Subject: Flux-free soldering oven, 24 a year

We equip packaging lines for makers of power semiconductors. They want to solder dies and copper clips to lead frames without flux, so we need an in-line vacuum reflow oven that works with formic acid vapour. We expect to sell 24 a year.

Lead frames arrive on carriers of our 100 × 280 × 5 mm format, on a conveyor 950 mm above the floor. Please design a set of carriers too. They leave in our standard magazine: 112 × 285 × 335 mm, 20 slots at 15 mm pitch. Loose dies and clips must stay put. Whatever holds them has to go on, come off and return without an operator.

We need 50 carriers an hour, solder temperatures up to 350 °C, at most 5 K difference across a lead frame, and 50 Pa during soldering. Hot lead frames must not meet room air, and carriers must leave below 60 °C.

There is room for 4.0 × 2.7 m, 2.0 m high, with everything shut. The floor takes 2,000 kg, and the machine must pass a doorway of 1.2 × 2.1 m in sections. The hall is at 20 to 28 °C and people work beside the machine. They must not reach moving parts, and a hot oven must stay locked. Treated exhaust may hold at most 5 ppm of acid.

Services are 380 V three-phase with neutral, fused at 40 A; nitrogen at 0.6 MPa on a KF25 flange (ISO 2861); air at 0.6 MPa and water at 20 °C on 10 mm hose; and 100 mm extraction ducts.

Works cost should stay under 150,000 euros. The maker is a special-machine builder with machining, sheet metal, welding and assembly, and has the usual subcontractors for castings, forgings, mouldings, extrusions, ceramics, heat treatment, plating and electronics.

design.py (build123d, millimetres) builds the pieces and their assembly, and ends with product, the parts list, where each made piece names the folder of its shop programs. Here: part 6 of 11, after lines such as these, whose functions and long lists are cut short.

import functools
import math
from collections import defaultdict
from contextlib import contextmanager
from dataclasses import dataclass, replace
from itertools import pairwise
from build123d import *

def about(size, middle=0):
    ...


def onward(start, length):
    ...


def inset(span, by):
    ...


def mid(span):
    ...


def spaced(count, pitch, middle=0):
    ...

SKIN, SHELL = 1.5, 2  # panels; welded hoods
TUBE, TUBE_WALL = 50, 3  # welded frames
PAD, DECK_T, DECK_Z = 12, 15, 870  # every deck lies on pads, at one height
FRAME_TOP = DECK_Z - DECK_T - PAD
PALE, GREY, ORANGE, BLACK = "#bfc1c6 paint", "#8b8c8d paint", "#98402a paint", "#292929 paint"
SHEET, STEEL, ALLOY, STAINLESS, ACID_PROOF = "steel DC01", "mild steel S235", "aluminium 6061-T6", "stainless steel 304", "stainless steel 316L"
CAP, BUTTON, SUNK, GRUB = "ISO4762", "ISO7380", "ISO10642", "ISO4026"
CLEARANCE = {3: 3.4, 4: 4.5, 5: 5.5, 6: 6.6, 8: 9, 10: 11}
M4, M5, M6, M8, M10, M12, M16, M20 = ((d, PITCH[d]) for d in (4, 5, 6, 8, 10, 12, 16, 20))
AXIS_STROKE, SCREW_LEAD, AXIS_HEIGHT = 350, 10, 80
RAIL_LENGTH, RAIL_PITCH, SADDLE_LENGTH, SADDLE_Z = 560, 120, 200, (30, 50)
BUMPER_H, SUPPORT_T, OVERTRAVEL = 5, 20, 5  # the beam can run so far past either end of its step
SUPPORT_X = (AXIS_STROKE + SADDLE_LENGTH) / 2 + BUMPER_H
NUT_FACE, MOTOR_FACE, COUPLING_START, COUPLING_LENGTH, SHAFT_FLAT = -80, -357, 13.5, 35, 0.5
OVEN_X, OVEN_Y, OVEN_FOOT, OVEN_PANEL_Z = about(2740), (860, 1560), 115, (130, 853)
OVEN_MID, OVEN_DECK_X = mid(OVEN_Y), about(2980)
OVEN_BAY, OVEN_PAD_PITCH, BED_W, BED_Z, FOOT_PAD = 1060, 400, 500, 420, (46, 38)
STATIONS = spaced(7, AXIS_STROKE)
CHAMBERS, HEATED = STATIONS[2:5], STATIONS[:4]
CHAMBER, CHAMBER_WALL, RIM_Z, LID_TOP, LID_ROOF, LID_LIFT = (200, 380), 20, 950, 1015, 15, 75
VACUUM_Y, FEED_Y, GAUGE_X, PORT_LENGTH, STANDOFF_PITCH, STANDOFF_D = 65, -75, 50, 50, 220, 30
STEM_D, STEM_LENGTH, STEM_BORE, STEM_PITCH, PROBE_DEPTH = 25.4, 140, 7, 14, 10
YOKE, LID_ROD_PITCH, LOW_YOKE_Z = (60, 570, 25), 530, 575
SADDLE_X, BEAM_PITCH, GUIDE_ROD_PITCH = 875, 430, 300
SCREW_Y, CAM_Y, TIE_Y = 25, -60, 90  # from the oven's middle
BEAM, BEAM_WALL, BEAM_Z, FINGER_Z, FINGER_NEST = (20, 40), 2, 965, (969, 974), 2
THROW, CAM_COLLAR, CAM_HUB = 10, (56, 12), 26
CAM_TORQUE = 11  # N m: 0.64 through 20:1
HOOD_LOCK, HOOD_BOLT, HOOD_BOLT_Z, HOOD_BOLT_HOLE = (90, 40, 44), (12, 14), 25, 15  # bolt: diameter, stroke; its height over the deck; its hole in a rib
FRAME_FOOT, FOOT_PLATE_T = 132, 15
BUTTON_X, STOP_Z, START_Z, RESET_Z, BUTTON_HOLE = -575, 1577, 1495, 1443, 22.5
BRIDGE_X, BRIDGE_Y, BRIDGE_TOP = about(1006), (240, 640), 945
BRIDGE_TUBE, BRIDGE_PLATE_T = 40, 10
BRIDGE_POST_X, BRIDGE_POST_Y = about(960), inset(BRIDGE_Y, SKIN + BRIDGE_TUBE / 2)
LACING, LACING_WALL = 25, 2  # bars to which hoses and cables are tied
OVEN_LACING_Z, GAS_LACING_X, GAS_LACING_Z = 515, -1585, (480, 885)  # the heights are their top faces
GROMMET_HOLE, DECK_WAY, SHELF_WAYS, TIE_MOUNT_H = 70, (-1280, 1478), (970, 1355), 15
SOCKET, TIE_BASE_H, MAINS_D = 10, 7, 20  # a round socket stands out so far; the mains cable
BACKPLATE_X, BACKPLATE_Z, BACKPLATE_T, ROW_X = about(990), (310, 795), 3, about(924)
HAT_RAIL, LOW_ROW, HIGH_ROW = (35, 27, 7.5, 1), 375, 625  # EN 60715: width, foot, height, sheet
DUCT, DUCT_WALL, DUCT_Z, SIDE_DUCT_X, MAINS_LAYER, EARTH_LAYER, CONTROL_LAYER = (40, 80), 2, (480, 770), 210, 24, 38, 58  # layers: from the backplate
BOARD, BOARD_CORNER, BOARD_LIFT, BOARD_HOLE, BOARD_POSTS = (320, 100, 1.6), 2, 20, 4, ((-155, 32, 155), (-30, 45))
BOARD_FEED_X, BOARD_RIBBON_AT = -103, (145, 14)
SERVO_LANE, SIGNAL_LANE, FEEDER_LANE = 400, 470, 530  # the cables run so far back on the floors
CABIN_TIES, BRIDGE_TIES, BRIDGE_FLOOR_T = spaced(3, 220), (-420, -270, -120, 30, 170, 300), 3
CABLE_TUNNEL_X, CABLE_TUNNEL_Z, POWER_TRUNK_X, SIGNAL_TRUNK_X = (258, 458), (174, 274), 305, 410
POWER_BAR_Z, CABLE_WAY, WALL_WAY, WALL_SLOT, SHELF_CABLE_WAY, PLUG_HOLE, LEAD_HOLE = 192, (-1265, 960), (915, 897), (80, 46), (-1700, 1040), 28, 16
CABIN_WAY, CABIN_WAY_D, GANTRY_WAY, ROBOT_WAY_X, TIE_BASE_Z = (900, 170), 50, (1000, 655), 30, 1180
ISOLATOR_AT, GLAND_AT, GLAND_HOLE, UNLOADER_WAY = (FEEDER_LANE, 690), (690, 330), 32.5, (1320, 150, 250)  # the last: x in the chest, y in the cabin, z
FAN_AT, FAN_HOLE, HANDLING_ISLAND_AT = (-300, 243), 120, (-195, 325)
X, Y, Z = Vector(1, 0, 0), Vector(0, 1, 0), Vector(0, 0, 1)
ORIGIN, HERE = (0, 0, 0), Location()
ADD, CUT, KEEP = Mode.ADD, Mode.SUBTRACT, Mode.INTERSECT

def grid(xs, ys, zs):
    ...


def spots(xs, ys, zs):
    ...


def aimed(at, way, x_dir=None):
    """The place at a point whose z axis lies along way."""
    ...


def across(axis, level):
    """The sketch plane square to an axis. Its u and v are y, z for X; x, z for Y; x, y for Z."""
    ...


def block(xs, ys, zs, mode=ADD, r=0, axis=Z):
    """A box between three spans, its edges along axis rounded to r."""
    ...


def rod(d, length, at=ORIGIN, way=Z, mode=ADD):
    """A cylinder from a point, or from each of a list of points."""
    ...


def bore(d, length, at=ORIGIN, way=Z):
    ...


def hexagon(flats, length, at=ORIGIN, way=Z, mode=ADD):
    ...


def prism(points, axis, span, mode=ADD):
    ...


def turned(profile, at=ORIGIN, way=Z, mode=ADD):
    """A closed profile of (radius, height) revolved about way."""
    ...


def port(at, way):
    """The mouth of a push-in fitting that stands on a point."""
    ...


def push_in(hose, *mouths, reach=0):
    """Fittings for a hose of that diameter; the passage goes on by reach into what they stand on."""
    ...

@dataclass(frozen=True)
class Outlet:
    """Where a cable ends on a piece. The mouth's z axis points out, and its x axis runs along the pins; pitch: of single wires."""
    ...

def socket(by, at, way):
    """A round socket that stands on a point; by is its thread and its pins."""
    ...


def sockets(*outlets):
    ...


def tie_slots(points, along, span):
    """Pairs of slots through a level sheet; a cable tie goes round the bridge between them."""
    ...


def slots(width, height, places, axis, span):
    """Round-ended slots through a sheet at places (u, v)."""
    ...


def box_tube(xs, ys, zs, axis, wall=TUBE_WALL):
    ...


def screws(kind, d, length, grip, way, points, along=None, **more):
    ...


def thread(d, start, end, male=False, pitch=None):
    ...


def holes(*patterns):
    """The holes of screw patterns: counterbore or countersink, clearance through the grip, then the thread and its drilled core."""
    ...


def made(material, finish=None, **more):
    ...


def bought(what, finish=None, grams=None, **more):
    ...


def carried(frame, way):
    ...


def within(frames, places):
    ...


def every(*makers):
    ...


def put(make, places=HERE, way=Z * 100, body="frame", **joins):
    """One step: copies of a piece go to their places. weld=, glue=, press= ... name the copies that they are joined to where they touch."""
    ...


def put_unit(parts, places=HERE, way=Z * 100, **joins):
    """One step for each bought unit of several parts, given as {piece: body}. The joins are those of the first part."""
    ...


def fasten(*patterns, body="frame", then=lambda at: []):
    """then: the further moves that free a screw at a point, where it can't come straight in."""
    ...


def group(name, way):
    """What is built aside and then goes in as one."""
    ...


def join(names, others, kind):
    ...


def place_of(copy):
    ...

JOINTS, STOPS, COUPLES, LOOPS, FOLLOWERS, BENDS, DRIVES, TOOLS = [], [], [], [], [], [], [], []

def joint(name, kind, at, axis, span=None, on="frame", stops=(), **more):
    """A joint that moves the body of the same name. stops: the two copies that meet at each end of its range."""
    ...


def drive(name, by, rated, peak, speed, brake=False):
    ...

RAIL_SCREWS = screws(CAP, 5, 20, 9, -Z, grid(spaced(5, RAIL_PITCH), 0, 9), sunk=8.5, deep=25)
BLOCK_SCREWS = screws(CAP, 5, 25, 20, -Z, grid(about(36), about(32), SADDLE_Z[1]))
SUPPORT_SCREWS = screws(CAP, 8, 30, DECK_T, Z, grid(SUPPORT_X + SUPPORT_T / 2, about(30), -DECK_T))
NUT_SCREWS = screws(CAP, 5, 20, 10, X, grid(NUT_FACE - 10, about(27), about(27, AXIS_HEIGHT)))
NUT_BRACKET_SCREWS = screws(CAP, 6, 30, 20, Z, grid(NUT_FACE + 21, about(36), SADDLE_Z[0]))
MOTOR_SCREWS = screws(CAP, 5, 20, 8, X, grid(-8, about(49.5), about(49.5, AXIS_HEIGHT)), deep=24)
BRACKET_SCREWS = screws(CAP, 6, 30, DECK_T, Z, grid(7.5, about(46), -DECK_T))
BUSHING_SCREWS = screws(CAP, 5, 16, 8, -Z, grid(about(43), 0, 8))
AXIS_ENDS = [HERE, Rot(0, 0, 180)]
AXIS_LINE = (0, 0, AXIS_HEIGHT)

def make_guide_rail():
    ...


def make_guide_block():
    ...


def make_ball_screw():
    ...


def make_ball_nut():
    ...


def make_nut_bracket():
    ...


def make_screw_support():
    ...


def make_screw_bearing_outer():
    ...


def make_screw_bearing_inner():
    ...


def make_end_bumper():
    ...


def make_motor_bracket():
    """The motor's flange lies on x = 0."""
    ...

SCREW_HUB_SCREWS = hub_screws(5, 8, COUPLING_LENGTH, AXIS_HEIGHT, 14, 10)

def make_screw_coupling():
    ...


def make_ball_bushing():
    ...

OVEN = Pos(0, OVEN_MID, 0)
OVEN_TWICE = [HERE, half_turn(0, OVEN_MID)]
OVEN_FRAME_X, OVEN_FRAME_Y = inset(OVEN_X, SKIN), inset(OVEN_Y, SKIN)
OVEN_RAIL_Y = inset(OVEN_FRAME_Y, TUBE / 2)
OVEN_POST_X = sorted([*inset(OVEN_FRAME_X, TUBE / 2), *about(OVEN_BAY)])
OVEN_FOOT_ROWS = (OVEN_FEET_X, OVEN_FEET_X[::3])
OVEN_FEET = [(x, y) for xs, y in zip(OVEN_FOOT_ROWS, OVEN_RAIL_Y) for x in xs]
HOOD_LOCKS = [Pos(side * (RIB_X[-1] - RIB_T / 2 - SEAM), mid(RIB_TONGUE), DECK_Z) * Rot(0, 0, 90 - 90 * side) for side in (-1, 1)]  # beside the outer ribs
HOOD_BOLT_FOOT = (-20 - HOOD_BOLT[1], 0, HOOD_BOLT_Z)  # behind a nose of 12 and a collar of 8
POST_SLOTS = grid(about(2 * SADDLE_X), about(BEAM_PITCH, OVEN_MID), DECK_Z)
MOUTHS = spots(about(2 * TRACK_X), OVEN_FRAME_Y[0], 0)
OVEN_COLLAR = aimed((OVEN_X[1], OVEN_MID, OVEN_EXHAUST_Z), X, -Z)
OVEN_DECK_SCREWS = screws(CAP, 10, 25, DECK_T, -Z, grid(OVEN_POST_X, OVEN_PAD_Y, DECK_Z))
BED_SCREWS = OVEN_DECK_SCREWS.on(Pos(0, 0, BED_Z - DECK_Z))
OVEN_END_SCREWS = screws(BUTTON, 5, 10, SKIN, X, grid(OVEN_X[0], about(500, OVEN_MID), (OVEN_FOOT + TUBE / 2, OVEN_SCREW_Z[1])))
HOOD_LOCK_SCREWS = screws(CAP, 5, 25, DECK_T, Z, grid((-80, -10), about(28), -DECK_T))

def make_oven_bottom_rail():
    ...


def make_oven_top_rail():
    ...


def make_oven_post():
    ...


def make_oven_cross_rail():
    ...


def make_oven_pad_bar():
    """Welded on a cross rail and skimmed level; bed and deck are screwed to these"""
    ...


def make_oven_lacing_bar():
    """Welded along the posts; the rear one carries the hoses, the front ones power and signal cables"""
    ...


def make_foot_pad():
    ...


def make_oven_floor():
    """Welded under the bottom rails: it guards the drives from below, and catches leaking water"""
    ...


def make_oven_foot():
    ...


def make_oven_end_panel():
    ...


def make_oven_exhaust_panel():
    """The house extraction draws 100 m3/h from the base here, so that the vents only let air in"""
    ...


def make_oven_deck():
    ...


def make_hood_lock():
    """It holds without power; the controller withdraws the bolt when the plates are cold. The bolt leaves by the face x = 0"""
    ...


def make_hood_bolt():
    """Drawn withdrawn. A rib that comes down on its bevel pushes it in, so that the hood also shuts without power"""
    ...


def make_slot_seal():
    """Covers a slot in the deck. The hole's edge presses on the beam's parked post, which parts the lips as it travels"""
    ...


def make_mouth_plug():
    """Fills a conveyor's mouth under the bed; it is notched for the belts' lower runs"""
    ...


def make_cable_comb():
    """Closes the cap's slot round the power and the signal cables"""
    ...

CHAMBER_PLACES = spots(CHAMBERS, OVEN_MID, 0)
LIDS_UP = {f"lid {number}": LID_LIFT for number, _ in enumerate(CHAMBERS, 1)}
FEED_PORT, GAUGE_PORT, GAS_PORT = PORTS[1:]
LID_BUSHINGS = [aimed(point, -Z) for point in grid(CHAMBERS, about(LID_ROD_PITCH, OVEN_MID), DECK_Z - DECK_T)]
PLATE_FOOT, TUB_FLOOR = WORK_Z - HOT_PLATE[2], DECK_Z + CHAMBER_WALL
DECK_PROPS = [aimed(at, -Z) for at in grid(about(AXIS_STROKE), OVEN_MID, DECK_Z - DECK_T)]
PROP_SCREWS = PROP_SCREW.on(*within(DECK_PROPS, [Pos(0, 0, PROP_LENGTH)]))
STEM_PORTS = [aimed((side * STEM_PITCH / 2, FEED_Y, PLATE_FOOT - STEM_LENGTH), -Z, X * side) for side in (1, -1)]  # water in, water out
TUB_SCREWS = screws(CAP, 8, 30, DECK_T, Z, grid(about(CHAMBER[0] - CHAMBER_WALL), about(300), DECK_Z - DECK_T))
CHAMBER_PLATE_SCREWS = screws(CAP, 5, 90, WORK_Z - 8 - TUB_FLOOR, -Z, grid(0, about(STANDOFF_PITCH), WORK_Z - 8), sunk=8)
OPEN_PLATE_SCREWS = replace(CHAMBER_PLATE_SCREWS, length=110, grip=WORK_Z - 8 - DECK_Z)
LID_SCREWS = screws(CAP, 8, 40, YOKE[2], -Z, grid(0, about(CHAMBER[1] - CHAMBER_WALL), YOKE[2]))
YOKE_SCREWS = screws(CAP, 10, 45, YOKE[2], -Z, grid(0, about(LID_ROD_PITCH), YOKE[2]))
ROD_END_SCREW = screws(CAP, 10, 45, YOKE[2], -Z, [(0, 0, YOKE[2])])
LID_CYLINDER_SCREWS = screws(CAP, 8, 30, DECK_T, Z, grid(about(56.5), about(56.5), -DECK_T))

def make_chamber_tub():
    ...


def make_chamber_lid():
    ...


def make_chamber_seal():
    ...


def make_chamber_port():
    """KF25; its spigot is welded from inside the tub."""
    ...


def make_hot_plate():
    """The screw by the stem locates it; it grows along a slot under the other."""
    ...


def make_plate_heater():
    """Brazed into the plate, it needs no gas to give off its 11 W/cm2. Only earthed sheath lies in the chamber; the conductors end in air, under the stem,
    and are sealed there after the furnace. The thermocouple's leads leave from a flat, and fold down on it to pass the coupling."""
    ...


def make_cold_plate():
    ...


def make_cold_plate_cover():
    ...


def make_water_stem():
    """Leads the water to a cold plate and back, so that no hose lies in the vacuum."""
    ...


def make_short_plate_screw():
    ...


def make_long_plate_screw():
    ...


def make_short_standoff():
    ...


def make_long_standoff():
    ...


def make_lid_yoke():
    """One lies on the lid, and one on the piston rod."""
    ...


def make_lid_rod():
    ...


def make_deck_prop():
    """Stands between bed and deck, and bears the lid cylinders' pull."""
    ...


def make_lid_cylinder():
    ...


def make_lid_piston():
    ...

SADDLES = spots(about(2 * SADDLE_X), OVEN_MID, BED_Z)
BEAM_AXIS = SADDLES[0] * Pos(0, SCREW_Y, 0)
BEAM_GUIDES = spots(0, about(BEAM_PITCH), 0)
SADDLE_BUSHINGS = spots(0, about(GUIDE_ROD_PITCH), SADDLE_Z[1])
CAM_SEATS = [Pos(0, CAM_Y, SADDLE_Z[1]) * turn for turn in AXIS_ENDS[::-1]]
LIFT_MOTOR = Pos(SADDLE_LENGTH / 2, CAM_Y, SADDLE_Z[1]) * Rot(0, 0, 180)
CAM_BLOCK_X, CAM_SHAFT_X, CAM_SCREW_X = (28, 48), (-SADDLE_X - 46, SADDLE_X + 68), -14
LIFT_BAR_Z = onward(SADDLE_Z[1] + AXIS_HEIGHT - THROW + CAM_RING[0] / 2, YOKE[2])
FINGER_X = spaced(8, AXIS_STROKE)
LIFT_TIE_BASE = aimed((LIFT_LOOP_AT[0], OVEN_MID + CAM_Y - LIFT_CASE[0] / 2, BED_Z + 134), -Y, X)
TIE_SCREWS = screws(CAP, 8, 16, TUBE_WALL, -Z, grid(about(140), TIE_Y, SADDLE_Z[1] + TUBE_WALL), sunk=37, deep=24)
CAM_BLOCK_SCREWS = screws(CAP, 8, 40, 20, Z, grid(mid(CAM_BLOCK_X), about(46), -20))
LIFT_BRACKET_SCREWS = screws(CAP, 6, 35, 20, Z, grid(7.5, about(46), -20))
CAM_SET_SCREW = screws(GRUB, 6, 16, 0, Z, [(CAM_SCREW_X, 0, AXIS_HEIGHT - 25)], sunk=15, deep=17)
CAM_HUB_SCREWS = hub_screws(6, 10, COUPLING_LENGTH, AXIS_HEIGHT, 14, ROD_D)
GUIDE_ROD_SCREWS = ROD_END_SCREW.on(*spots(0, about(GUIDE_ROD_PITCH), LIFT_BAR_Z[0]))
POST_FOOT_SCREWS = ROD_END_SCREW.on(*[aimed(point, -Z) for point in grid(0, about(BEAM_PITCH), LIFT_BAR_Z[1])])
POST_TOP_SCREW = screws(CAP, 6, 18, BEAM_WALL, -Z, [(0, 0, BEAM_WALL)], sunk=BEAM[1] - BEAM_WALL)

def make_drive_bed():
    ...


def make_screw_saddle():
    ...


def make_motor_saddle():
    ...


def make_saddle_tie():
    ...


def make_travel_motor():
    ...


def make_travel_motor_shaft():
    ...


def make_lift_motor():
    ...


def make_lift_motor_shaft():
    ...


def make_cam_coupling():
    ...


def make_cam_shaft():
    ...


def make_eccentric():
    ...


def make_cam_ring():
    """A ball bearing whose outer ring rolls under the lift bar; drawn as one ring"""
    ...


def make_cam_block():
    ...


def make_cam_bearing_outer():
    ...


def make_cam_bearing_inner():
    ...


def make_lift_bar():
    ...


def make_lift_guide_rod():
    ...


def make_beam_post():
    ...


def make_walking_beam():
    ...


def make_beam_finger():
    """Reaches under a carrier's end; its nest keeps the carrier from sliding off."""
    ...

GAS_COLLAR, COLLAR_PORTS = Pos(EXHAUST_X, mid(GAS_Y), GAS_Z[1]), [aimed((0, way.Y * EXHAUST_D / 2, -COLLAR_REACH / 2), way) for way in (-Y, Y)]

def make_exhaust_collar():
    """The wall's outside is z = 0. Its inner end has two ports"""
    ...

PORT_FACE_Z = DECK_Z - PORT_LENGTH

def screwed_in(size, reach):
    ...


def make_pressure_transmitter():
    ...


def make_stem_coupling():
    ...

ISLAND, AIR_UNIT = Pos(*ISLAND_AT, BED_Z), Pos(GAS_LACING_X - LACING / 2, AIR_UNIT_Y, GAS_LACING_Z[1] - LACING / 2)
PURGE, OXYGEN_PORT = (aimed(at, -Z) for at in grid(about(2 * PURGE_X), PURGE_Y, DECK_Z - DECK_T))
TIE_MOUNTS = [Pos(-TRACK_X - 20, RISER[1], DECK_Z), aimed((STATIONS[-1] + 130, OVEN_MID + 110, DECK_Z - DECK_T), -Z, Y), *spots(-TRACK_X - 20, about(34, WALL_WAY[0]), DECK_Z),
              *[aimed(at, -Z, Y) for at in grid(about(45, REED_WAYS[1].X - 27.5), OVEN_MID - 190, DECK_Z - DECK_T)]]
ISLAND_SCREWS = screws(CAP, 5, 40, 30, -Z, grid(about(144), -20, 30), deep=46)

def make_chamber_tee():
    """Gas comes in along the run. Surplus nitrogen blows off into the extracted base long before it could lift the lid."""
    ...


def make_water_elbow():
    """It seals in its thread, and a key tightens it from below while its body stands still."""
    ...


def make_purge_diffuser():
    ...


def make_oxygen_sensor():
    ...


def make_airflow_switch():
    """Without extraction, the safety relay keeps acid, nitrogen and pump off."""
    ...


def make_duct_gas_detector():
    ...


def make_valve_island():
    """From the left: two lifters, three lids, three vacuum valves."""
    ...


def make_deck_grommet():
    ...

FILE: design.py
@bought("cable tie mount on an M6 stud", "black plastic", 6, threads=screwed_in(M6, 10))
def make_tie_mount():
    """The bundle lies along x."""
    with BuildPart() as part:
        rod(M6[0], 10, way=-Z)
        block(about(20), about(14), (0, TIE_MOUNT_H), r=2)
        block(about(10), about(14), onward(TIE_MOUNT_H - 3, -4), CUT)
    return part.part


# ==== Electrics in the bridge ====
BRIDGE_FLOOR, TUNNEL_FLOOR = FRAME_FOOT + BRIDGE_TUBE + BRIDGE_FLOOR_T, CABLE_TUNNEL_Z[0] + TUBE_WALL
BACKPLATE_FACE, CABLE_TUNNEL_Y = BRIDGE_POST_Y[1] - BRIDGE_TUBE / 2 - BACKPLATE_T, (BRIDGE_Y[1], OVEN_Y[0] - 4)
HAT_RAIL_X = {LOW_ROW: ROW_X, HIGH_ROW: (ROW_X[0], SIDE_DUCT_X - 30)}
SIDE_DUCT_Z = inset(DUCT_Z, DUCT[0] / 2 + DUCT_WALL + 0.5)
HOOD_TIE_BASES = [aimed(at, Y, Z) for at in grid((BUTTON_X, -BUTTON_X), SHELL, TIE_BASE_Z)]
HANDLING_ISLAND = Pos(*HANDLING_ISLAND_AT, BRIDGE_FLOOR)
HANDLING_STATIONS = spaced(5, 22)
HANDLING_OUTLETS = [[port(at, Z) for at in grid(x, about(18, 12), 56)] for x in HANDLING_STATIONS]
HANDLING_FEED, HANDLING_SOCKET = port((66, 24, 30), Z), Outlet("D-sub 9", Pos(0, -26, 36))
EARTH_RING, FAN_LEADS = Outlet("ring M6", aimed((0, 0, 3), X, Z)), Outlet("mould", aimed((-50, 38, -30), Y))
ISOLATOR_IN, ISOLATOR_OUT = (Outlet("ferrule", aimed((0, y, -75), -Z), 14) for y in (22, -22))


@dataclass(frozen=True)
class Device:
    """A unit on the backplate, drawn from the middle of its back. pitch: of its mains terminals. A side is 1 for the top and -1 for the bottom."""

    x: float
    z: float
    width: float
    height: float
    depth: float
    pitch: float = 5

    @property
    def place(self):
        return Pos(self.x, BACKPLATE_FACE, self.z)

    def plug(self, by, side, x=0, depth=CONTROL_LAYER, row=X, pitch=0):
        return Outlet(by, aimed((x, -depth, side * self.height / 2), Z * side, row), pitch)

    def mains(self, side, x=0):
        return self.plug("ferrule", side, x, MAINS_LAYER, pitch=self.pitch)

    def control(self, side, x=0):
        return self.plug("ferrule", side, x, pitch=3.5)


PLATE_RELAYS, MIXED_RELAYS = (Device(x, HIGH_ROW, 90, 110, 130, 22) for x in (-415, -315))
HEAT_CONTACTOR, HEAT_BREAKER = Device(-232, HIGH_ROW, 55, 110, 120, 17), Device(-172, HIGH_ROW, 54, 90, 76, 18)
PUMP_STARTER, DRIVE_CONTACTOR = Device(-118, HIGH_ROW, 45, 170, 100, 14), Device(-68, HIGH_ROW, 45, 80, 95, 14)
DRIVE_BREAKER, CONTROL_BREAKER = (Device(x, HIGH_ROW, 18, 90, 76, 9) for x in (-31, -8))
POWER_SUPPLY, LOW_VOLT_TERMINALS, COMPUTER = Device(37, HIGH_ROW, 60, 125, 125, 7.5), Device(98, HIGH_ROW, 52, 90, 75), Device(154, HIGH_ROW, 50, 130, 140)
OVEN_DRIVE, HANDLING_DRIVE = (Device(x, HIGH_ROW, 90, 170, 175, 7.5) for x in (POWER_TRUNK_X, 410))
BOARD_HOLDER, CONTROLLER = Device(-302, LOW_ROW, *BOARD[:2], BOARD_LIFT - 7), Device(-45, LOW_ROW, 150, 100, 105)
SAFETY, REGULATOR, LIMITER = (Device(x, LOW_ROW, width, 100, 105) for x, width in ((70, 68), (132, 45), (183, 45)))
LOAD_TERMINALS, FEED_TERMINALS = Device(300, LOW_ROW, 165, 60, 50, 5.5), Device(422, LOW_ROW, 70, 70, 55, 14)
MOTOR_OUTLETS = [socket("M17 9", at, -Z) for at in grid(about(40), (-152, -112), -OVEN_DRIVE.height / 2)]
COMPUTER_VIDEO, COMPUTER_POWER = (COMPUTER.plug(by, 1, x, 125, Y) for by, x in (("HDMI", -12), ("barrel", 12)))
INTERFACE_BOARD = BOARD_HOLDER.place * aimed((0, -BOARD_LIFT, 0), -Y)
CONTROLLER_RIBBON = Outlet("IDC 40", aimed((-CONTROLLER.width / 2, -85, BOARD_RIBBON_AT[1]), -X, -Z))

BACKPLATE_SCREWS = screws(BUTTON, 6, 12, BACKPLATE_T, Y, grid(BRIDGE_POST_X, BACKPLATE_FACE, inset(BACKPLATE_Z, 30)))
HAT_RAIL_SCREWS = screws(BUTTON, 4, 10, HAT_RAIL[3], Y, [(x, BACKPLATE_FACE - HAT_RAIL[3], z) for z, xs in HAT_RAIL_X.items() for x in (*inset(xs, 60), mid(xs))])
SERVO_DRIVE_SCREWS = screws(BUTTON, 5, 10, 3, Y, grid(0, -3, about(OVEN_DRIVE.height + 16)))
HANDLING_ISLAND_SCREWS = screws(CAP, 5, 40, 30, -Z, grid(about(132), -20, 30))


@made(SHEET, GREY)
def make_bridge_floor():
    zs = onward(BRIDGE_FLOOR, -BRIDGE_FLOOR_T)
    with BuildPart() as part:
        block(BRIDGE_POST_X, inset(BRIDGE_POST_Y, BRIDGE_TUBE / 2 + 0.5), zs)
        tie_slots(grid(BRIDGE_TIES, (SERVO_LANE, SIGNAL_LANE), 0), X, zs)
        holes(HANDLING_ISLAND_SCREWS.on(HANDLING_ISLAND))
    return part.part


@made(STEEL, GREY)
def make_cable_tunnel():
    """Leads both trunks from the bridge to the oven; they are tied through the holes in its floor."""
    with BuildPart() as part:
        box_tube(CABLE_TUNNEL_X, CABLE_TUNNEL_Y, CABLE_TUNNEL_Z, Y)
        bore(CLEARANCE[6], TUBE_WALL, grid([*about(24, POWER_TRUNK_X), *about(24, SIGNAL_TRUNK_X)], mid(CABLE_TUNNEL_Y), CABLE_TUNNEL_Z[0]))
    return part.part


@made(SHEET, "zinc steel")
def make_backplate():
    with BuildPart() as part:
        block(BACKPLATE_X, onward(BACKPLATE_FACE, BACKPLATE_T), BACKPLATE_Z, r=5, axis=Y)
        holes(BACKPLATE_SCREWS, HAT_RAIL_SCREWS, SERVO_DRIVE_SCREWS.on(OVEN_DRIVE.place, HANDLING_DRIVE.place))
    return part.part


def hat_rail(z):
    width, foot, height, t = HAT_RAIL
    half = [(0, foot / 2), (height - t, foot / 2), (height - t, width / 2), (height, width / 2), (height, foot / 2 - t), (t, foot / 2 - t)]
    with BuildPart() as part:
        prism([(BACKPLATE_FACE - u, z + side * v) for side in (1, -1) for u, v in half[::side]], X, HAT_RAIL_X[z])
        holes(HAT_RAIL_SCREWS)
    return part.part


@bought("top-hat rail 35 x 7.5, EN 60715, 924 long", "zinc steel", 310)
def make_long_hat_rail():
    return hat_rail(LOW_ROW)


@bought("top-hat rail 35 x 7.5, EN 60715, 642 long", "zinc steel", 215)
def make_short_hat_rail():
    return hat_rail(HIGH_ROW)


def duct(span, *rows):
    """Runs along x with its back on y = 0. rows: a side, and the devices there, before which the fingers are broken out."""
    (width, depth), wall = DUCT, DUCT_WALL
    with BuildPart() as part:
        block(span, (-depth, 0), about(width))
        block(span, (-depth - wall, 7 - depth), about(width + 2 * wall), r=1.5, axis=X)  # cover
        block(span, (-depth, -wall), about(width - 2 * wall), CUT)
        with Locations(*grid(spaced(int((span[1] - span[0]) / 25), 25, mid(span)), -depth / 2, 0)):
            Box(10, depth - 16, width, mode=CUT)
        for side, xs in rows:
            with Locations(*grid(xs, -depth / 2, side * width / 2)):
                Box(width - 2 * wall, depth - 16, width, mode=CUT)
    return part.part


HIGH_DROPS = [device.x for device in (PLATE_RELAYS, MIXED_RELAYS, HEAT_CONTACTOR, HEAT_BREAKER, PUMP_STARTER, DRIVE_CONTACTOR, DRIVE_BREAKER,
                                      CONTROL_BREAKER, POWER_SUPPLY, LOW_VOLT_TERMINALS, COMPUTER, OVEN_DRIVE, HANDLING_DRIVE)] + [SIDE_DUCT_X]
LOW_DROPS = [device.x for device in (SAFETY, REGULATOR, LIMITER, LOAD_TERMINALS, FEED_TERMINALS)] + [BOARD_HOLDER.x + BOARD_FEED_X, *about(80, CONTROLLER.x)]
PLATE_EARTH_X = SIDE_DUCT_X + 36


@bought("slotted wiring duct 40 x 80 with cover and adhesive back, 924 long, lower", "#9b9fa3 plastic", 550, material="PVC")
def make_lower_duct():
    return duct(ROW_X, (1, [*HIGH_DROPS, PLATE_EARTH_X]), (-1, LOW_DROPS))


@bought("slotted wiring duct 40 x 80 with cover and adhesive back, 924 long, upper", "#9b9fa3 plastic", 570, material="PVC")
def make_upper_duct():
    return duct(ROW_X, (-1, HIGH_DROPS))


@bought("slotted wiring duct 40 x 80 with cover and adhesive back, 245 long", "#9b9fa3 plastic", 165, material="PVC")
def make_side_duct():
    return duct(SIDE_DUCT_Z)


def rail_housing(device, shoulder=0, nose=45):
    """A housing whose foot snaps over the rail. shoulder: the depth at which the terminal screws lie, either side of its nose."""
    xs, (width, _, height, t) = about(device.width), HAT_RAIL
    block(xs, (-(shoulder or device.depth), -2), about(device.height))
    block(xs, (-height, 0), about(width + 0.1), CUT)
    for side in (-1, 1):
        prism([(t - height, side * (width / 2 + 0.1)), (t - height, side * (width / 2 - 0.6)), (-2, side * (width / 2 + 0.1))], X, xs)
    block(xs, (-height - 3.5, 0), onward(-width / 2 - 1.3, -1.5), CUT)  # frees the lower catch
    if shoulder:
        block(xs, (-device.depth, -shoulder), about(nose))
        bore(0.55 * device.pitch, 4, grid(spaced(int(device.width / device.pitch), device.pitch), -shoulder, about(device.height - 18)), Y)


def breaker(device):
    with BuildPart() as part:
        rail_housing(device, 52)
        prism([(-device.depth, -8), (-device.depth - 10, 6), (-device.depth - 8, 10), (-device.depth, 6)], X, about(device.width - 6))  # toggle
    return part.part


def contactor(device):
    with BuildPart() as part:
        rail_housing(device, device.depth - 25)
        block(about(12), onward(-device.depth, 3), about(8), CUT)  # shows the armature
    return part.part


def module_row(device, modules):
    """Electronic modules side by side, each with its lamps."""
    pitch = device.width / modules
    with BuildPart() as part:
        rail_housing(device)
        for x in spaced(modules - 1, pitch):
            block(about(0.8, x), onward(-device.depth, 1), about(device.height), CUT)
        bore(2.5, 0.5, grid(spaced(modules, pitch), -device.depth, spaced(4, 6, 25)), Y)
    return part.part


def terminal_row(device):
    with BuildPart() as part:
        rail_housing(device, device.depth - 6, 20)
    return part.part


@bought("distribution terminal block, 3 phases, N and PE, 16 mm2, 400 V 63 A", "#a9adb1 plastic", 260, material="PA66")
def make_feed_terminals():
    return terminal_row(FEED_TERMINALS)


@bought("terminal strip, 30 terminals 4 mm2 with bridged N and twin-clamp PE, 10 mm2 feed-in clamps for N and PE, 400 V 32 A", "#a9adb1 plastic", 330, material="PA66")
def make_load_terminals():
    return terminal_row(LOAD_TERMINALS)


@bought("24 V distribution terminal block with eight 4 A fuses", "#a9adb1 plastic", 170, material="PA66")
def make_low_volt_terminals():
    return terminal_row(LOW_VOLT_TERMINALS)


@bought("circuit breaker, 3 poles, B 32 A, 400 V", "#e2e2de plastic", 360, material="PA66")
def make_heat_breaker():
    return breaker(HEAT_BREAKER)


@bought("circuit breaker, 1 pole and N, C 16 A, 230 V", "#e2e2de plastic", 125, material="PA66")
def make_drive_breaker():
    return breaker(DRIVE_BREAKER)


@bought("circuit breaker, 1 pole and N, C 6 A, 230 V", "#e2e2de plastic", 125, material="PA66")
def make_control_breaker():
    return breaker(CONTROL_BREAKER)


@bought("contactor, 3 poles, 400 V 50 A, mirror contact, coil 24 V 5 W", "#5c6066 plastic", 850, material="PA66")
def make_heat_contactor():
    return contactor(HEAT_CONTACTOR)


@bought("contactor, 3 poles, 400 V 25 A, mirror contact, coil 24 V 4 W", "#5c6066 plastic", 480, material="PA66")
def make_drive_contactor():
    return contactor(DRIVE_CONTACTOR)


@bought("motor starter 400 V 1.5 kW: motor breaker 2.8 to 4 A on a contactor, coil 24 V 4 W", "#5c6066 plastic", 720, material="PA66")
def make_pump_starter():
    with BuildPart() as part:
        rail_housing(PUMP_STARTER, 75, 130)
        rod(28, 6, (0, -PUMP_STARTER.depth, 40), -Y)
        block(about(7), onward(-PUMP_STARTER.depth, -16), about(26, 40), r=3, axis=Y)
    return part.part


@bought("solid-state relay with three channels, 400 V 20 A, a fuse in each, on its heat sink, inputs 24 V", "#303236 plastic", 1150)
def make_solid_state_relay():
    device = PLATE_RELAYS
    with BuildPart() as part:
        rail_housing(device, device.depth - 20, 70)
        for x in about(device.width):
            with Locations(*grid(x, spaced(9, 9, -58), 0)):
                Box(30, 6, device.height, mode=CUT)  # fins
    return part.part


@bought("rail power supply, 220 V to 24 V 10 A", "aluminium", 950)
def make_power_supply():
    with BuildPart() as part:
        rail_housing(POWER_SUPPLY, POWER_SUPPLY.depth - 8, 85)
        for z in about(POWER_SUPPLY.height):
            slots(44, 3, [(0, y) for y in spaced(6, 6, -88)], Z, about(4, z))  # vents
    return part.part


@bought("fanless industrial PC for the rail, 24 V 30 W, with a 24 V outlet for its monitor", "#303236 plastic", 1100)
def make_industrial_computer():
    with BuildPart() as part:
        rail_housing(COMPUTER)
        with Locations(*grid(spaced(7, 6), -COMPUTER.depth, 0)):
            Box(3, 8, COMPUTER.height, mode=CUT)  # fins
    return part.part


@bought("PLC with motion bus, 32 inputs, 40 outputs and 8 analogue channels, 24 V 15 W", "#4b5058 plastic", 820, material="PC")
def make_line_controller():
    return module_row(CONTROLLER, 5)


@bought("safety relay unit, twelve two-channel inputs, eight outputs, 24 V 5 W", "#e3c01c plastic", 420, material="PC")
def make_safety_relay():
    return module_row(SAFETY, 3)


@bought("temperature regulator, six loops, type K, 24 V 6 W", "#4b5058 plastic", 260, material="PC")
def make_temperature_regulator():
    return module_row(REGULATOR, 2)


@bought("latching thermal cut-out, six channels, type K, relay 2 A, 24 V 5 W", "#4b5058 plastic", 260, material="PC")
def make_temperature_limiter():
    return module_row(LIMITER, 2)


@bought("servo drive for four axes, 220 V 1.2 kW, with mains filter and brake outputs, logic 24 V", "#303236 plastic", 2700)
def make_servo_drive():
    device = OVEN_DRIVE
    with BuildPart() as part:
        block(about(device.width), (-device.depth, 0), about(device.height), r=4)
        block(about(device.width - 20), (-3, 0), about(device.height + 32), r=4, axis=Y)
        slots(60, 3, [(0, z) for z in spaced(12, 7, -20)], Y, onward(-device.depth, 2))  # vents
        block(about(44), onward(-device.depth, 1), about(16, 55), CUT)  # display
        sockets(*MOTOR_OUTLETS)
        holes(SERVO_DRIVE_SCREWS)
    return part.part


@bought("rail carrier for a 320 x 100 board, with six snap posts", "#2f7d4a plastic", 210, material="PA66")
def make_board_holder():
    r, seat, top = BOARD_HOLE / 2 - 0.05, BOARD_LIFT, BOARD_LIFT + BOARD[2]
    with BuildPart() as part:
        rail_housing(BOARD_HOLDER)
        for x, _, z in grid(BOARD_POSTS[0], 0, BOARD_POSTS[1]):
            turned([(0, BOARD_HOLDER.depth), (3.5, BOARD_HOLDER.depth), (3.5, seat), (r, seat), (r, top), (r + 0.45, top), (r - 0.8, top + 3), (0, top + 3)], (x, 0, z), -Y)
            block(about(1.2, x), (-top - 3, -BOARD_HOLDER.depth - 1), about(8, z), CUT)
    return part.part


@made("FR4", "green plastic")
def make_interface_board():
    """Feeds the sensors, buffers 21 inputs and drives 12 lamps and valves."""
    with BuildPart() as part:
        block(about(BOARD[0]), about(BOARD[1]), (0, BOARD[2]), r=BOARD_CORNER)
        bore(BOARD_HOLE, BOARD[2], grid(*BOARD_POSTS, 0))
    return part.part


@bought("weld-on earth stud M6 with contact washers and nut", "zinc steel", 12, material=STEEL)
def make_earth_stud():
    with BuildPart() as part:
        rod(14, EARTH_RING.mouth.position.Z)
        rod(M6[0], 16)
        hexagon(10, 5, (0, 0, 5))
    return part.part


@bought("screw-in earth stud M6 with contact washers and nut", "zinc steel", 14, material=STEEL, threads=screwed_in(M6, 10))
def make_screwed_earth_stud():
    with BuildPart() as part:
        add(make_earth_stud())
        rod(M6[0], 10, way=-Z)
    return part.part


@bought("snap-in filter fan 120, 24 V 5 W, 100 m3/h", "#a9adb1 plastic", 380, material="ABS")
def make_filter_fan():
    """The wall's outer face is y = 0. The air leaves through the flap."""
    body = about(FAN_HOLE - 0.2)
    with BuildPart() as part:
        block(about(FAN_HOLE + 20), (-6, 0), about(FAN_HOLE + 20), r=5, axis=Y)
        block(body, (0, FAN_LEADS.mouth.position.Y), body, r=2, axis=Y)
        for z, side in zip(body, (-1, 1)):
            prism([(SKIN, z), (SKIN, z + side * 0.6), (8, z)], X, about(40))
        turned([(20, 0), (57, 0), (57, 34), (20, 34)], way=Y, mode=CUT)
        slots(84, 5, [(0, z) for z in spaced(10, 9)], Y, (-6, 0))
        slots(84, 5, [(0, z) for z in spaced(10, 9)], Y, (34, 38))
    return part.part


@bought("valve island, one 5/2 and two 3/2 valves and two vacuum ejectors, 24 V 1 W each, D-sub 9", "#c9ccd0 plastic", 900)
def make_handling_island():
    """From the left: robot's cups, infeed stop, outfeed stop, pusher, gantry's cups."""
    with BuildPart() as part:
        block(about(148), about(76), (0, 30), r=2)
        for x in HANDLING_STATIONS:
            block(about(20, x), (-10, 28), (30, 56), r=1)
        block(about(31), about(12, -26), (30, 36), r=2)  # socket
        rod(13, 30, (-66, 24, 30))  # silencer
        push_in(6, HANDLING_FEED, HANDLING_OUTLETS[0][1], HANDLING_OUTLETS[4][1])
        push_in(4, HANDLING_OUTLETS[1][1], HANDLING_OUTLETS[2][1], *HANDLING_OUTLETS[3])
        holes(HANDLING_ISLAND_SCREWS)
    return part.part


ISOLATOR_SHAFT, ISOLATOR_NOSE, ISOLATOR_BOSS = (8, 40), 10, (54, 14)
ISOLATOR_TURN, ISOLATOR_PEG, ISOLATOR_PEG_R = 90, 4, 18  # a peg in an arc ends the handle's turn
ISOLATOR_HANDLE = "lockable rotary handle with detents and switch shaft, on a plate with M22 x 1.5"


@bought("mains isolator switch, 4 poles and PE terminal, 400 V 40 A, for a 22 mm hole", "#303236 plastic", 300, threads=[thread(22, ORIGIN, (0, 0, ISOLATOR_NOSE), True, 1.5)])
def make_mains_isolator():
    """The wall's outer face is z = 0."""
    with BuildPart() as part:
        block(about(76), about(70), (ISOLATOR_IN.mouth.position.Z, -SKIN), r=3)
        rod(22, ISOLATOR_NOSE + SKIN, (0, 0, -SKIN))
        bore(ISOLATOR_SHAFT[0] + 0.06, ISOLATOR_NOSE + ISOLATOR_SHAFT[1], (0, 0, ISOLATOR_NOSE), -Z)
    return part.part


@bought(ISOLATOR_HANDLE, "#e0c020 plastic", 35, threads=[thread(22, ORIGIN, (0, 0, ISOLATOR_NOSE + 1), pitch=1.5)])
def make_isolator_plate():
    with BuildPart() as part:
        block(about(66), about(66), (0, 8), r=6)
        rod(*ISOLATOR_BOSS)
        bore(22, ISOLATOR_NOSE + 1)
        bore(ISOLATOR_SHAFT[0] + 0.06, ISOLATOR_BOSS[1])
        with BuildLine() as way:
            CenterArc(ORIGIN, ISOLATOR_PEG_R, 0, ISOLATOR_TURN)
        with BuildSketch(across(Z, ISOLATOR_BOSS[1])):
            SlotArc(way.wire(), ISOLATOR_PEG + 0.04)
        extrude(amount=-ISOLATOR_PEG, mode=CUT)
    return part.part


@bought(ISOLATOR_HANDLE, "#c4221f plastic", 35)
def make_isolator_handle():
    (d, reach), seat = ISOLATOR_SHAFT, ISOLATOR_BOSS[1] + 0.05
    with BuildPart() as part:
        rod(48, 6, (0, 0, seat))
        block(about(62), about(14), onward(seat, 22), r=5)
        rod(d, ISOLATOR_BOSS[1] + reach, (0, 0, seat), -Z)
        rod(ISOLATOR_PEG, ISOLATOR_PEG - 0.5, (ISOLATOR_PEG_R, 0, seat), -Z)
    return part.part


@bought("snap-in cable gland M32, for 15 to 21 cable", "#a9adb1 plastic", 35, material="PA6")
def make_mains_gland():
    """The wall's outer face is z = 0."""
    r = GLAND_HOLE / 2
    with BuildPart() as part:
        turned([(0, -8), (r - 1, -8), (r + 0.6, -SKIN), (r, -SKIN), (r, 0), (r + 2, 0), (r + 2, 32, 6), (0, 32)])
        hexagon(40, 6)
        hexagon(38, 12, (0, 0, 12))
        bore(MAINS_D, 40, (0, 0, -8))
    return part.part


@bought("adhesive cable tie base 28 x 28", "black plastic", 3, material="PA66")
def make_tie_base():
    """The bundle lies along x."""
    with BuildPart() as part:
        block(about(28), about(28), (0, 2), r=3)
        block(about(16), about(12), (2, TIE_BASE_H))
        block(about(8), about(12), (2, TIE_BASE_H - 2), CUT)
    return part.part


# ==== Assembly, module by module ====
# Screws of pieces that turn or travel are set with medium thread locker
EARTH_STUDS = {}


def fit_guides(rails, block_xs, body):
    up = carried(rails[0], Z * 60)
    put(make_guide_rail, rails, up)
    fasten(RAIL_SCREWS.on(*rails))
    put(make_guide_block, within(rails, spots(block_xs, 0, 0)), [carried(rails[0], X * 400), up], body)


def fit_ball_screw(axis, body, saddle, make_case, make_shaft, brake, overtravel=0, **more):
    """Screw, nut, supports, coupling and motor for a saddle that is in place with its nut bracket."""
    rotor, ahead, up = f"{body} screw", carried(axis, X), carried(axis, Z)
    screw, ball_nut = put_unit({make_ball_screw: rotor, make_ball_nut: body}, axis, ahead * -700)
    fasten(NUT_SCREWS.on(axis), body=body)
    bumpers = []
    for number, end in enumerate(within(axis, AXIS_ENDS)):
        with group(f"{body} support {number + 1}", [carried(end, X * 50), up * 200]):
            support = put(make_screw_support, end)
            _, inner = put_unit({make_screw_bearing_outer: "frame", make_screw_bearing_inner: rotor}, end * aimed((SUPPORT_X, 0, AXIS_HEIGHT), X), carried(end, -X * 20), press=support)
            bumpers += put(make_end_bumper, end * aimed((SUPPORT_X, 0, mid(SADDLE_Z)), X), carried(end, -X * 20), glue=support)
        join(inner, screw, "press")
        fasten(SUPPORT_SCREWS.on(end))
    flange = axis * Pos(MOTOR_FACE, 0, 0)
    put(make_screw_coupling, flange, ahead * -60, rotor)
    put(make_motor_bracket, flange, ahead * -60)
    fasten(BRACKET_SCREWS.on(flange))
    shaft, case = put_unit({make_shaft: rotor, make_case: "frame"}, flange, ahead * -60)
    fasten(MOTOR_SCREWS.on(flange))
    fasten(SCREW_HUB_SCREWS.on(flange), body=rotor)
    centre = (axis * Pos(AXIS_LINE)).position
    joint(body, "slide", centre, ahead, list(about(AXIS_STROKE + 2 * overtravel)), stops=[saddle + bumpers[1:], saddle + bumpers[:1]], **more)
    joint(rotor, "hinge", centre, ahead)
    COUPLES.append({"follows": rotor, "drive": body, "ratio": -360 / SCREW_LEAD, "between": screw + ball_nut, "unit": True})
    drive(body, case + shaft, 700, 2100, 250, brake)  # 1.27 N m on a lead of 10, nine tenths of it left


def build_oven_frame():
    levels = (OVEN_FOOT, BED_Z - DECK_T - PAD - TUBE, FRAME_TOP - TUBE)
    sides = []
    for number, side in enumerate(OVEN_TWICE):
        with group(f"oven side frame {number + 1}", Y * 100):
            low = put(make_oven_bottom_rail, side)
            posts = put(make_oven_post, within(side, spots(OVEN_POST_X, OVEN_RAIL_Y[0], OVEN_FOOT + TUBE)), weld=low)
            sides += low + posts + put(make_oven_top_rail, side, weld=posts)
            put(make_foot_pad, within(side, spots(OVEN_FOOT_ROWS[number], OVEN_RAIL_Y[0], OVEN_FOOT)), -Z * 40, weld=low)
            put(make_oven_lacing_bar, side, carried(side, Y * 40), weld=posts)
        if not number:
            ties = put(make_oven_cross_rail, within(OVEN_TWICE, spots((0, OVEN_POST_X[1] - OVEN_POST_X[0]), 0, [z - OVEN_FOOT for z in levels])), Y * 100)
    join(ties, sides, "weld")
    bar = put(make_oven_lacing_bar, Pos(0, 0, POWER_BAR_Z - OVEN_LACING_Z), [Y * 10, X * 2800], weld=sides)
    EARTH_STUDS["oven"], = put(make_earth_stud, aimed((POWER_TRUNK_X + 330, OVEN_FRAME_Y[0] + TUBE + LACING, POWER_BAR_Z - LACING / 2), Y, -X), Y * 30, weld=bar)
    put(make_oven_pad_bar, spots(OVEN_POST_X, OVEN_MID, [z + TUBE for z in levels[1:]]), [Z * 20, X * 100, Z * 500], weld=ties)
    put(make_oven_floor, HERE, -Z * 50, weld=every(make_oven_bottom_rail, make_oven_cross_rail))
    put(make_oven_foot, [Pos(*at) for at in OVEN_FEET], -Z * 50)

def build_beam_drive():
    travel, cam, lift = "beam travel", "beam cam", "beam lift"
    seats = [saddle * seat for saddle, seat in zip(SADDLES, CAM_SEATS)]
    flange = SADDLES[1] * LIFT_MOTOR
    cam_line = Vector(0, OVEN_MID + CAM_Y, BED_Z + SADDLE_Z[1] + AXIS_HEIGHT)
    with group("beam drive", [Z * 15, X * 2800]):
        put(make_drive_bed)
        fit_guides(within(SADDLES, BEAM_GUIDES), 0, travel)
        for chamber, place in enumerate(spots(CHAMBERS, OVEN_MID, BED_Z), 1):
            put_unit({make_lid_cylinder: "frame", make_lid_piston: f"lid {chamber}"}, place)
            fasten(LID_CYLINDER_SCREWS.on(place))
        with group("beam carriage", Z * 300):
            saddle = put(make_screw_saddle, SADDLES[0], body=travel)
            put(make_saddle_tie, Pos(0, OVEN_MID, BED_Z), body=travel)
            put(make_motor_saddle, SADDLES[1], -Z * 50, travel)
            fasten(TIE_SCREWS.on(*SADDLES), body=travel)
            put(make_nut_bracket, BEAM_AXIS, body=travel)
            put(make_ball_bushing, within(SADDLES, SADDLE_BUSHINGS), body=travel)
            fasten(NUT_BRACKET_SCREWS.on(BEAM_AXIS), BUSHING_SCREWS.on(*within(SADDLES, SADDLE_BUSHINGS)), body=travel)
            with group("cam shaft", Z * 200):
                shaft = put(make_cam_shaft, Pos(cam_line), body=cam)
                for seat in seats:
                    out = carried(seat, X * 120)
                    hub = put(make_eccentric, seat, out, cam)
                    fasten(CAM_SET_SCREW.on(seat), body=cam)
                    cam_ring = put(make_cam_ring, seat * aimed((-8, 0, AXIS_HEIGHT - THROW), X), out, cam, press=hub)
                    _, outer = put_unit({make_cam_bearing_inner: cam, make_cam_bearing_outer: travel}, seat * aimed((CAM_BLOCK_X[0], 0, AXIS_HEIGHT), X), out, press=shaft)
                    put(make_cam_block, seat, out, travel, press=outer)
                put(make_cam_coupling, flange, X * 60, cam)
            put(make_motor_bracket, flange, X * 60, travel)
            fasten(CAM_BLOCK_SCREWS.on(*seats), LIFT_BRACKET_SCREWS.on(flange), body=travel)
            output, case = put_unit({make_lift_motor_shaft: cam, make_lift_motor: travel}, flange, X * 60)
            fasten(MOTOR_SCREWS.on(flange), body=travel)
            put(make_tie_base, LIFT_TIE_BASE, -Y * 20, travel, glue=case)
            fasten(CAM_HUB_SCREWS.on(flange), body=cam)
        fasten(BLOCK_SCREWS.on(*within(SADDLES, BEAM_GUIDES)), body=travel)
        fit_ball_screw(BEAM_AXIS, travel, saddle, make_travel_motor, make_travel_motor_shaft, False, OVERTRAVEL, after=LIDS_UP)
        put(make_lift_guide_rod, within(SADDLES, spots(0, about(GUIDE_ROD_PITCH), SADDLE_Z[0])), Z * 200, lift)
        bars = put(make_lift_bar, SADDLES, body=lift)
        fasten(GUIDE_ROD_SCREWS.on(*SADDLES), body=lift)
        put(make_valve_island, ISLAND)
        fasten(ISLAND_SCREWS.on(ISLAND))
    fasten(BED_SCREWS, then=lambda at: [X * 45, Y * 3 * (at.Y - OVEN_MID)])
    put(make_beam_post, within(SADDLES, spots(0, about(BEAM_PITCH), LIFT_BAR_Z[1])), Z * 300, lift)
    fasten(POST_FOOT_SCREWS.on(*SADDLES), body=lift)
    joint(cam, "hinge", cam_line, X, [0, 180], on=travel, after=LIDS_UP)
    joint(lift, "slide", (0, OVEN_MID, BED_Z + LIFT_BAR_Z[0]), Z, [0, 2 * THROW], on=travel)
    FOLLOWERS.append({"joint": lift, "between": bars[1:] + cam_ring, "toward": -1})
    drive(cam, case + output, CAM_TORQUE, 3 * CAM_TORQUE, 180, True)


def fit_plate(x):
    station, shut_in = Pos(x, OVEN_MID, 0), x in CHAMBERS
    row = (CHAMBER_PLATE_SCREWS if shut_in else OPEN_PLATE_SCREWS).on(station)
    put(make_short_standoff if shut_in else make_long_standoff, within(station, spots(0, about(STANDOFF_PITCH), TUB_FLOOR if shut_in else DECK_Z)), Z * 150)
    with group(f"plate {STATIONS.index(x) + 1}", Z * 200):
        if x in HEATED:
            plate = put(make_hot_plate, station)
            put(make_plate_heater, station, -Z * 30, braze=plate)
        else:
            plate = put(make_cold_plate, station)
            cover = put(make_cold_plate_cover, station, -Z * 20, braze=plate)
            put(make_water_stem, station * Pos(0, FEED_Y, PLATE_FOOT - STEM_LENGTH), -Z * 20, braze=cover)
    put(make_short_plate_screw if shut_in else make_long_plate_screw, row.places, Z * 125)
    if x not in HEATED:
        put(make_water_elbow, within(station, STEM_PORTS), -Z * 20)


def build_process_deck():
    for number, station in enumerate(CHAMBER_PLACES, 1):
        with group(f"lid lift {number}", Z * 400):
            put(make_lid_yoke, station * Pos(0, 0, LOW_YOKE_Z), body=f"lid {number}")
            put(make_lid_rod, within(station, spots(0, about(LID_ROD_PITCH), LOW_YOKE_Z + YOKE[2])), body=f"lid {number}")
            fasten(YOKE_SCREWS.on(station * aimed((0, 0, LOW_YOKE_Z + YOKE[2]), -Z)), body=f"lid {number}")
        fasten(ROD_END_SCREW.on(station * Pos(0, 0, LOW_YOKE_Z)), body=f"lid {number}")
    build_manifold()
    put(make_deck_prop, DECK_PROPS, Z * 450)
    fasten(PROP_SCREWS)
    put(make_oven_end_panel, HERE, -X * 40)
    with group("oven extraction", X * 120):
        wall = put(make_oven_exhaust_panel, OVEN_TWICE[1])
        put(make_exhaust_collar, OVEN_COLLAR, X * 100, weld=wall)
        for make, seat in zip((make_airflow_switch, make_duct_gas_detector), within(OVEN_COLLAR, COLLAR_PORTS)):
            put(make, seat, carried(seat, Z * 40))
    fasten(OVEN_END_SCREWS.on(*OVEN_TWICE))
    with group("process deck", Z * 300):
        deck = put(make_oven_deck)
        put(make_ball_bushing, LID_BUSHINGS, -Z * 50)
        fasten(BUSHING_SCREWS.on(*LID_BUSHINGS))
        for number, station in enumerate(CHAMBER_PLACES, 1):
            with group(f"tub {number}", Z * 100):
                tub = put(make_chamber_tub, station)
                put(make_chamber_port, station * Pos(0, VACUUM_Y, PORT_FACE_Z), -Z * 40, weld=tub)
                put(make_stem_coupling, station * FEED_PORT, -Z * 80)
                put(make_pressure_transmitter, station * GAUGE_PORT, -Z * 80)
                put(make_chamber_seal, station)
            put(make_chamber_tee, station * GAS_PORT * Rot(0, 0, 180), -Z * 80)
        fasten(TUB_SCREWS.on(*CHAMBER_PLACES))
        for x in STATIONS:
            fit_plate(x)
        fit_lifters()
        put(make_purge_diffuser, PURGE, -Z * 80)
        put(make_oxygen_sensor, OXYGEN_PORT, -Z * 80)
        put(make_deck_grommet, [Pos(*at, DECK_Z) for at in (DECK_WAY, CABLE_WAY)], snap=deck)
        put(make_cable_comb, glue=deck)
        put(make_mouth_plug, MOUTHS, glue=deck)
        for side, place in zip(("left", "right"), HOOD_LOCKS):
            body = f"{side} hood bolt"
            case, bolt = put_unit({make_hood_lock: "frame", make_hood_bolt: body}, place)
            joint(body, "slide", (place * Pos(*HOOD_BOLT_FOOT)).position, carried(place, X), [0, HOOD_BOLT[1]], stops=[case + bolt] * 2)
            drive(body, case + bolt, 20, 25, 100)
        fasten(HOOD_LOCK_SCREWS.on(*HOOD_LOCKS))
        for mount in TIE_MOUNTS:
            put(make_tie_mount, mount, carried(mount, Z * 20))
    fasten(OVEN_DECK_SCREWS)
    seals = put(make_slot_seal, [Pos(*at) for at in POST_SLOTS], Z * 150, glue=deck)
    BENDS.extend([seal, post] for seal in seals for post in every(make_beam_post) if (place_of(seal).position - place_of(post).position).cross(Z).length < 1)
    couple_manifold()


def fit_beams_and_lids():
    for number, side in enumerate(within(OVEN, AXIS_ENDS), 1):
        with group(f"beam {number}", Z * 150):
            beam = put(make_walking_beam, side, body="beam lift")
            put(make_beam_finger, within(side, spots(FINGER_X, 0, 0)), carried(side, Y * 30), "beam lift", weld=beam)
    fasten(POST_TOP_SCREW.on(*spots(about(2 * SADDLE_X), about(BEAM_PITCH, OVEN_MID), BEAM_Z)), body="beam lift")
    TOOLS.append({"on": beam[0], "at": [0, OVEN_MID, FINGER_Z[1]], "payload_kg": 8})
    for number, station in enumerate(CHAMBER_PLACES, 1):
        body, top = f"lid {number}", station * Pos(0, 0, LID_TOP)
        cylinder = [f"Lid cylinder-{number}", f"Lid piston-{number}"]
        lid = put(make_chamber_lid, station, body=body)
        put(make_lid_yoke, top, body=body)
        fasten(LID_SCREWS.on(top), YOKE_SCREWS.on(top), body=body)
        joint(body, "slide", top.position, Z, [0, LID_LIFT], stops=[lid + [f"Chamber tub-{number}"], cylinder])
        drive(body, cylinder, 1400, 1550, 75, True)  # 63 bore at 0.5 MPa; the check valve holds it without air
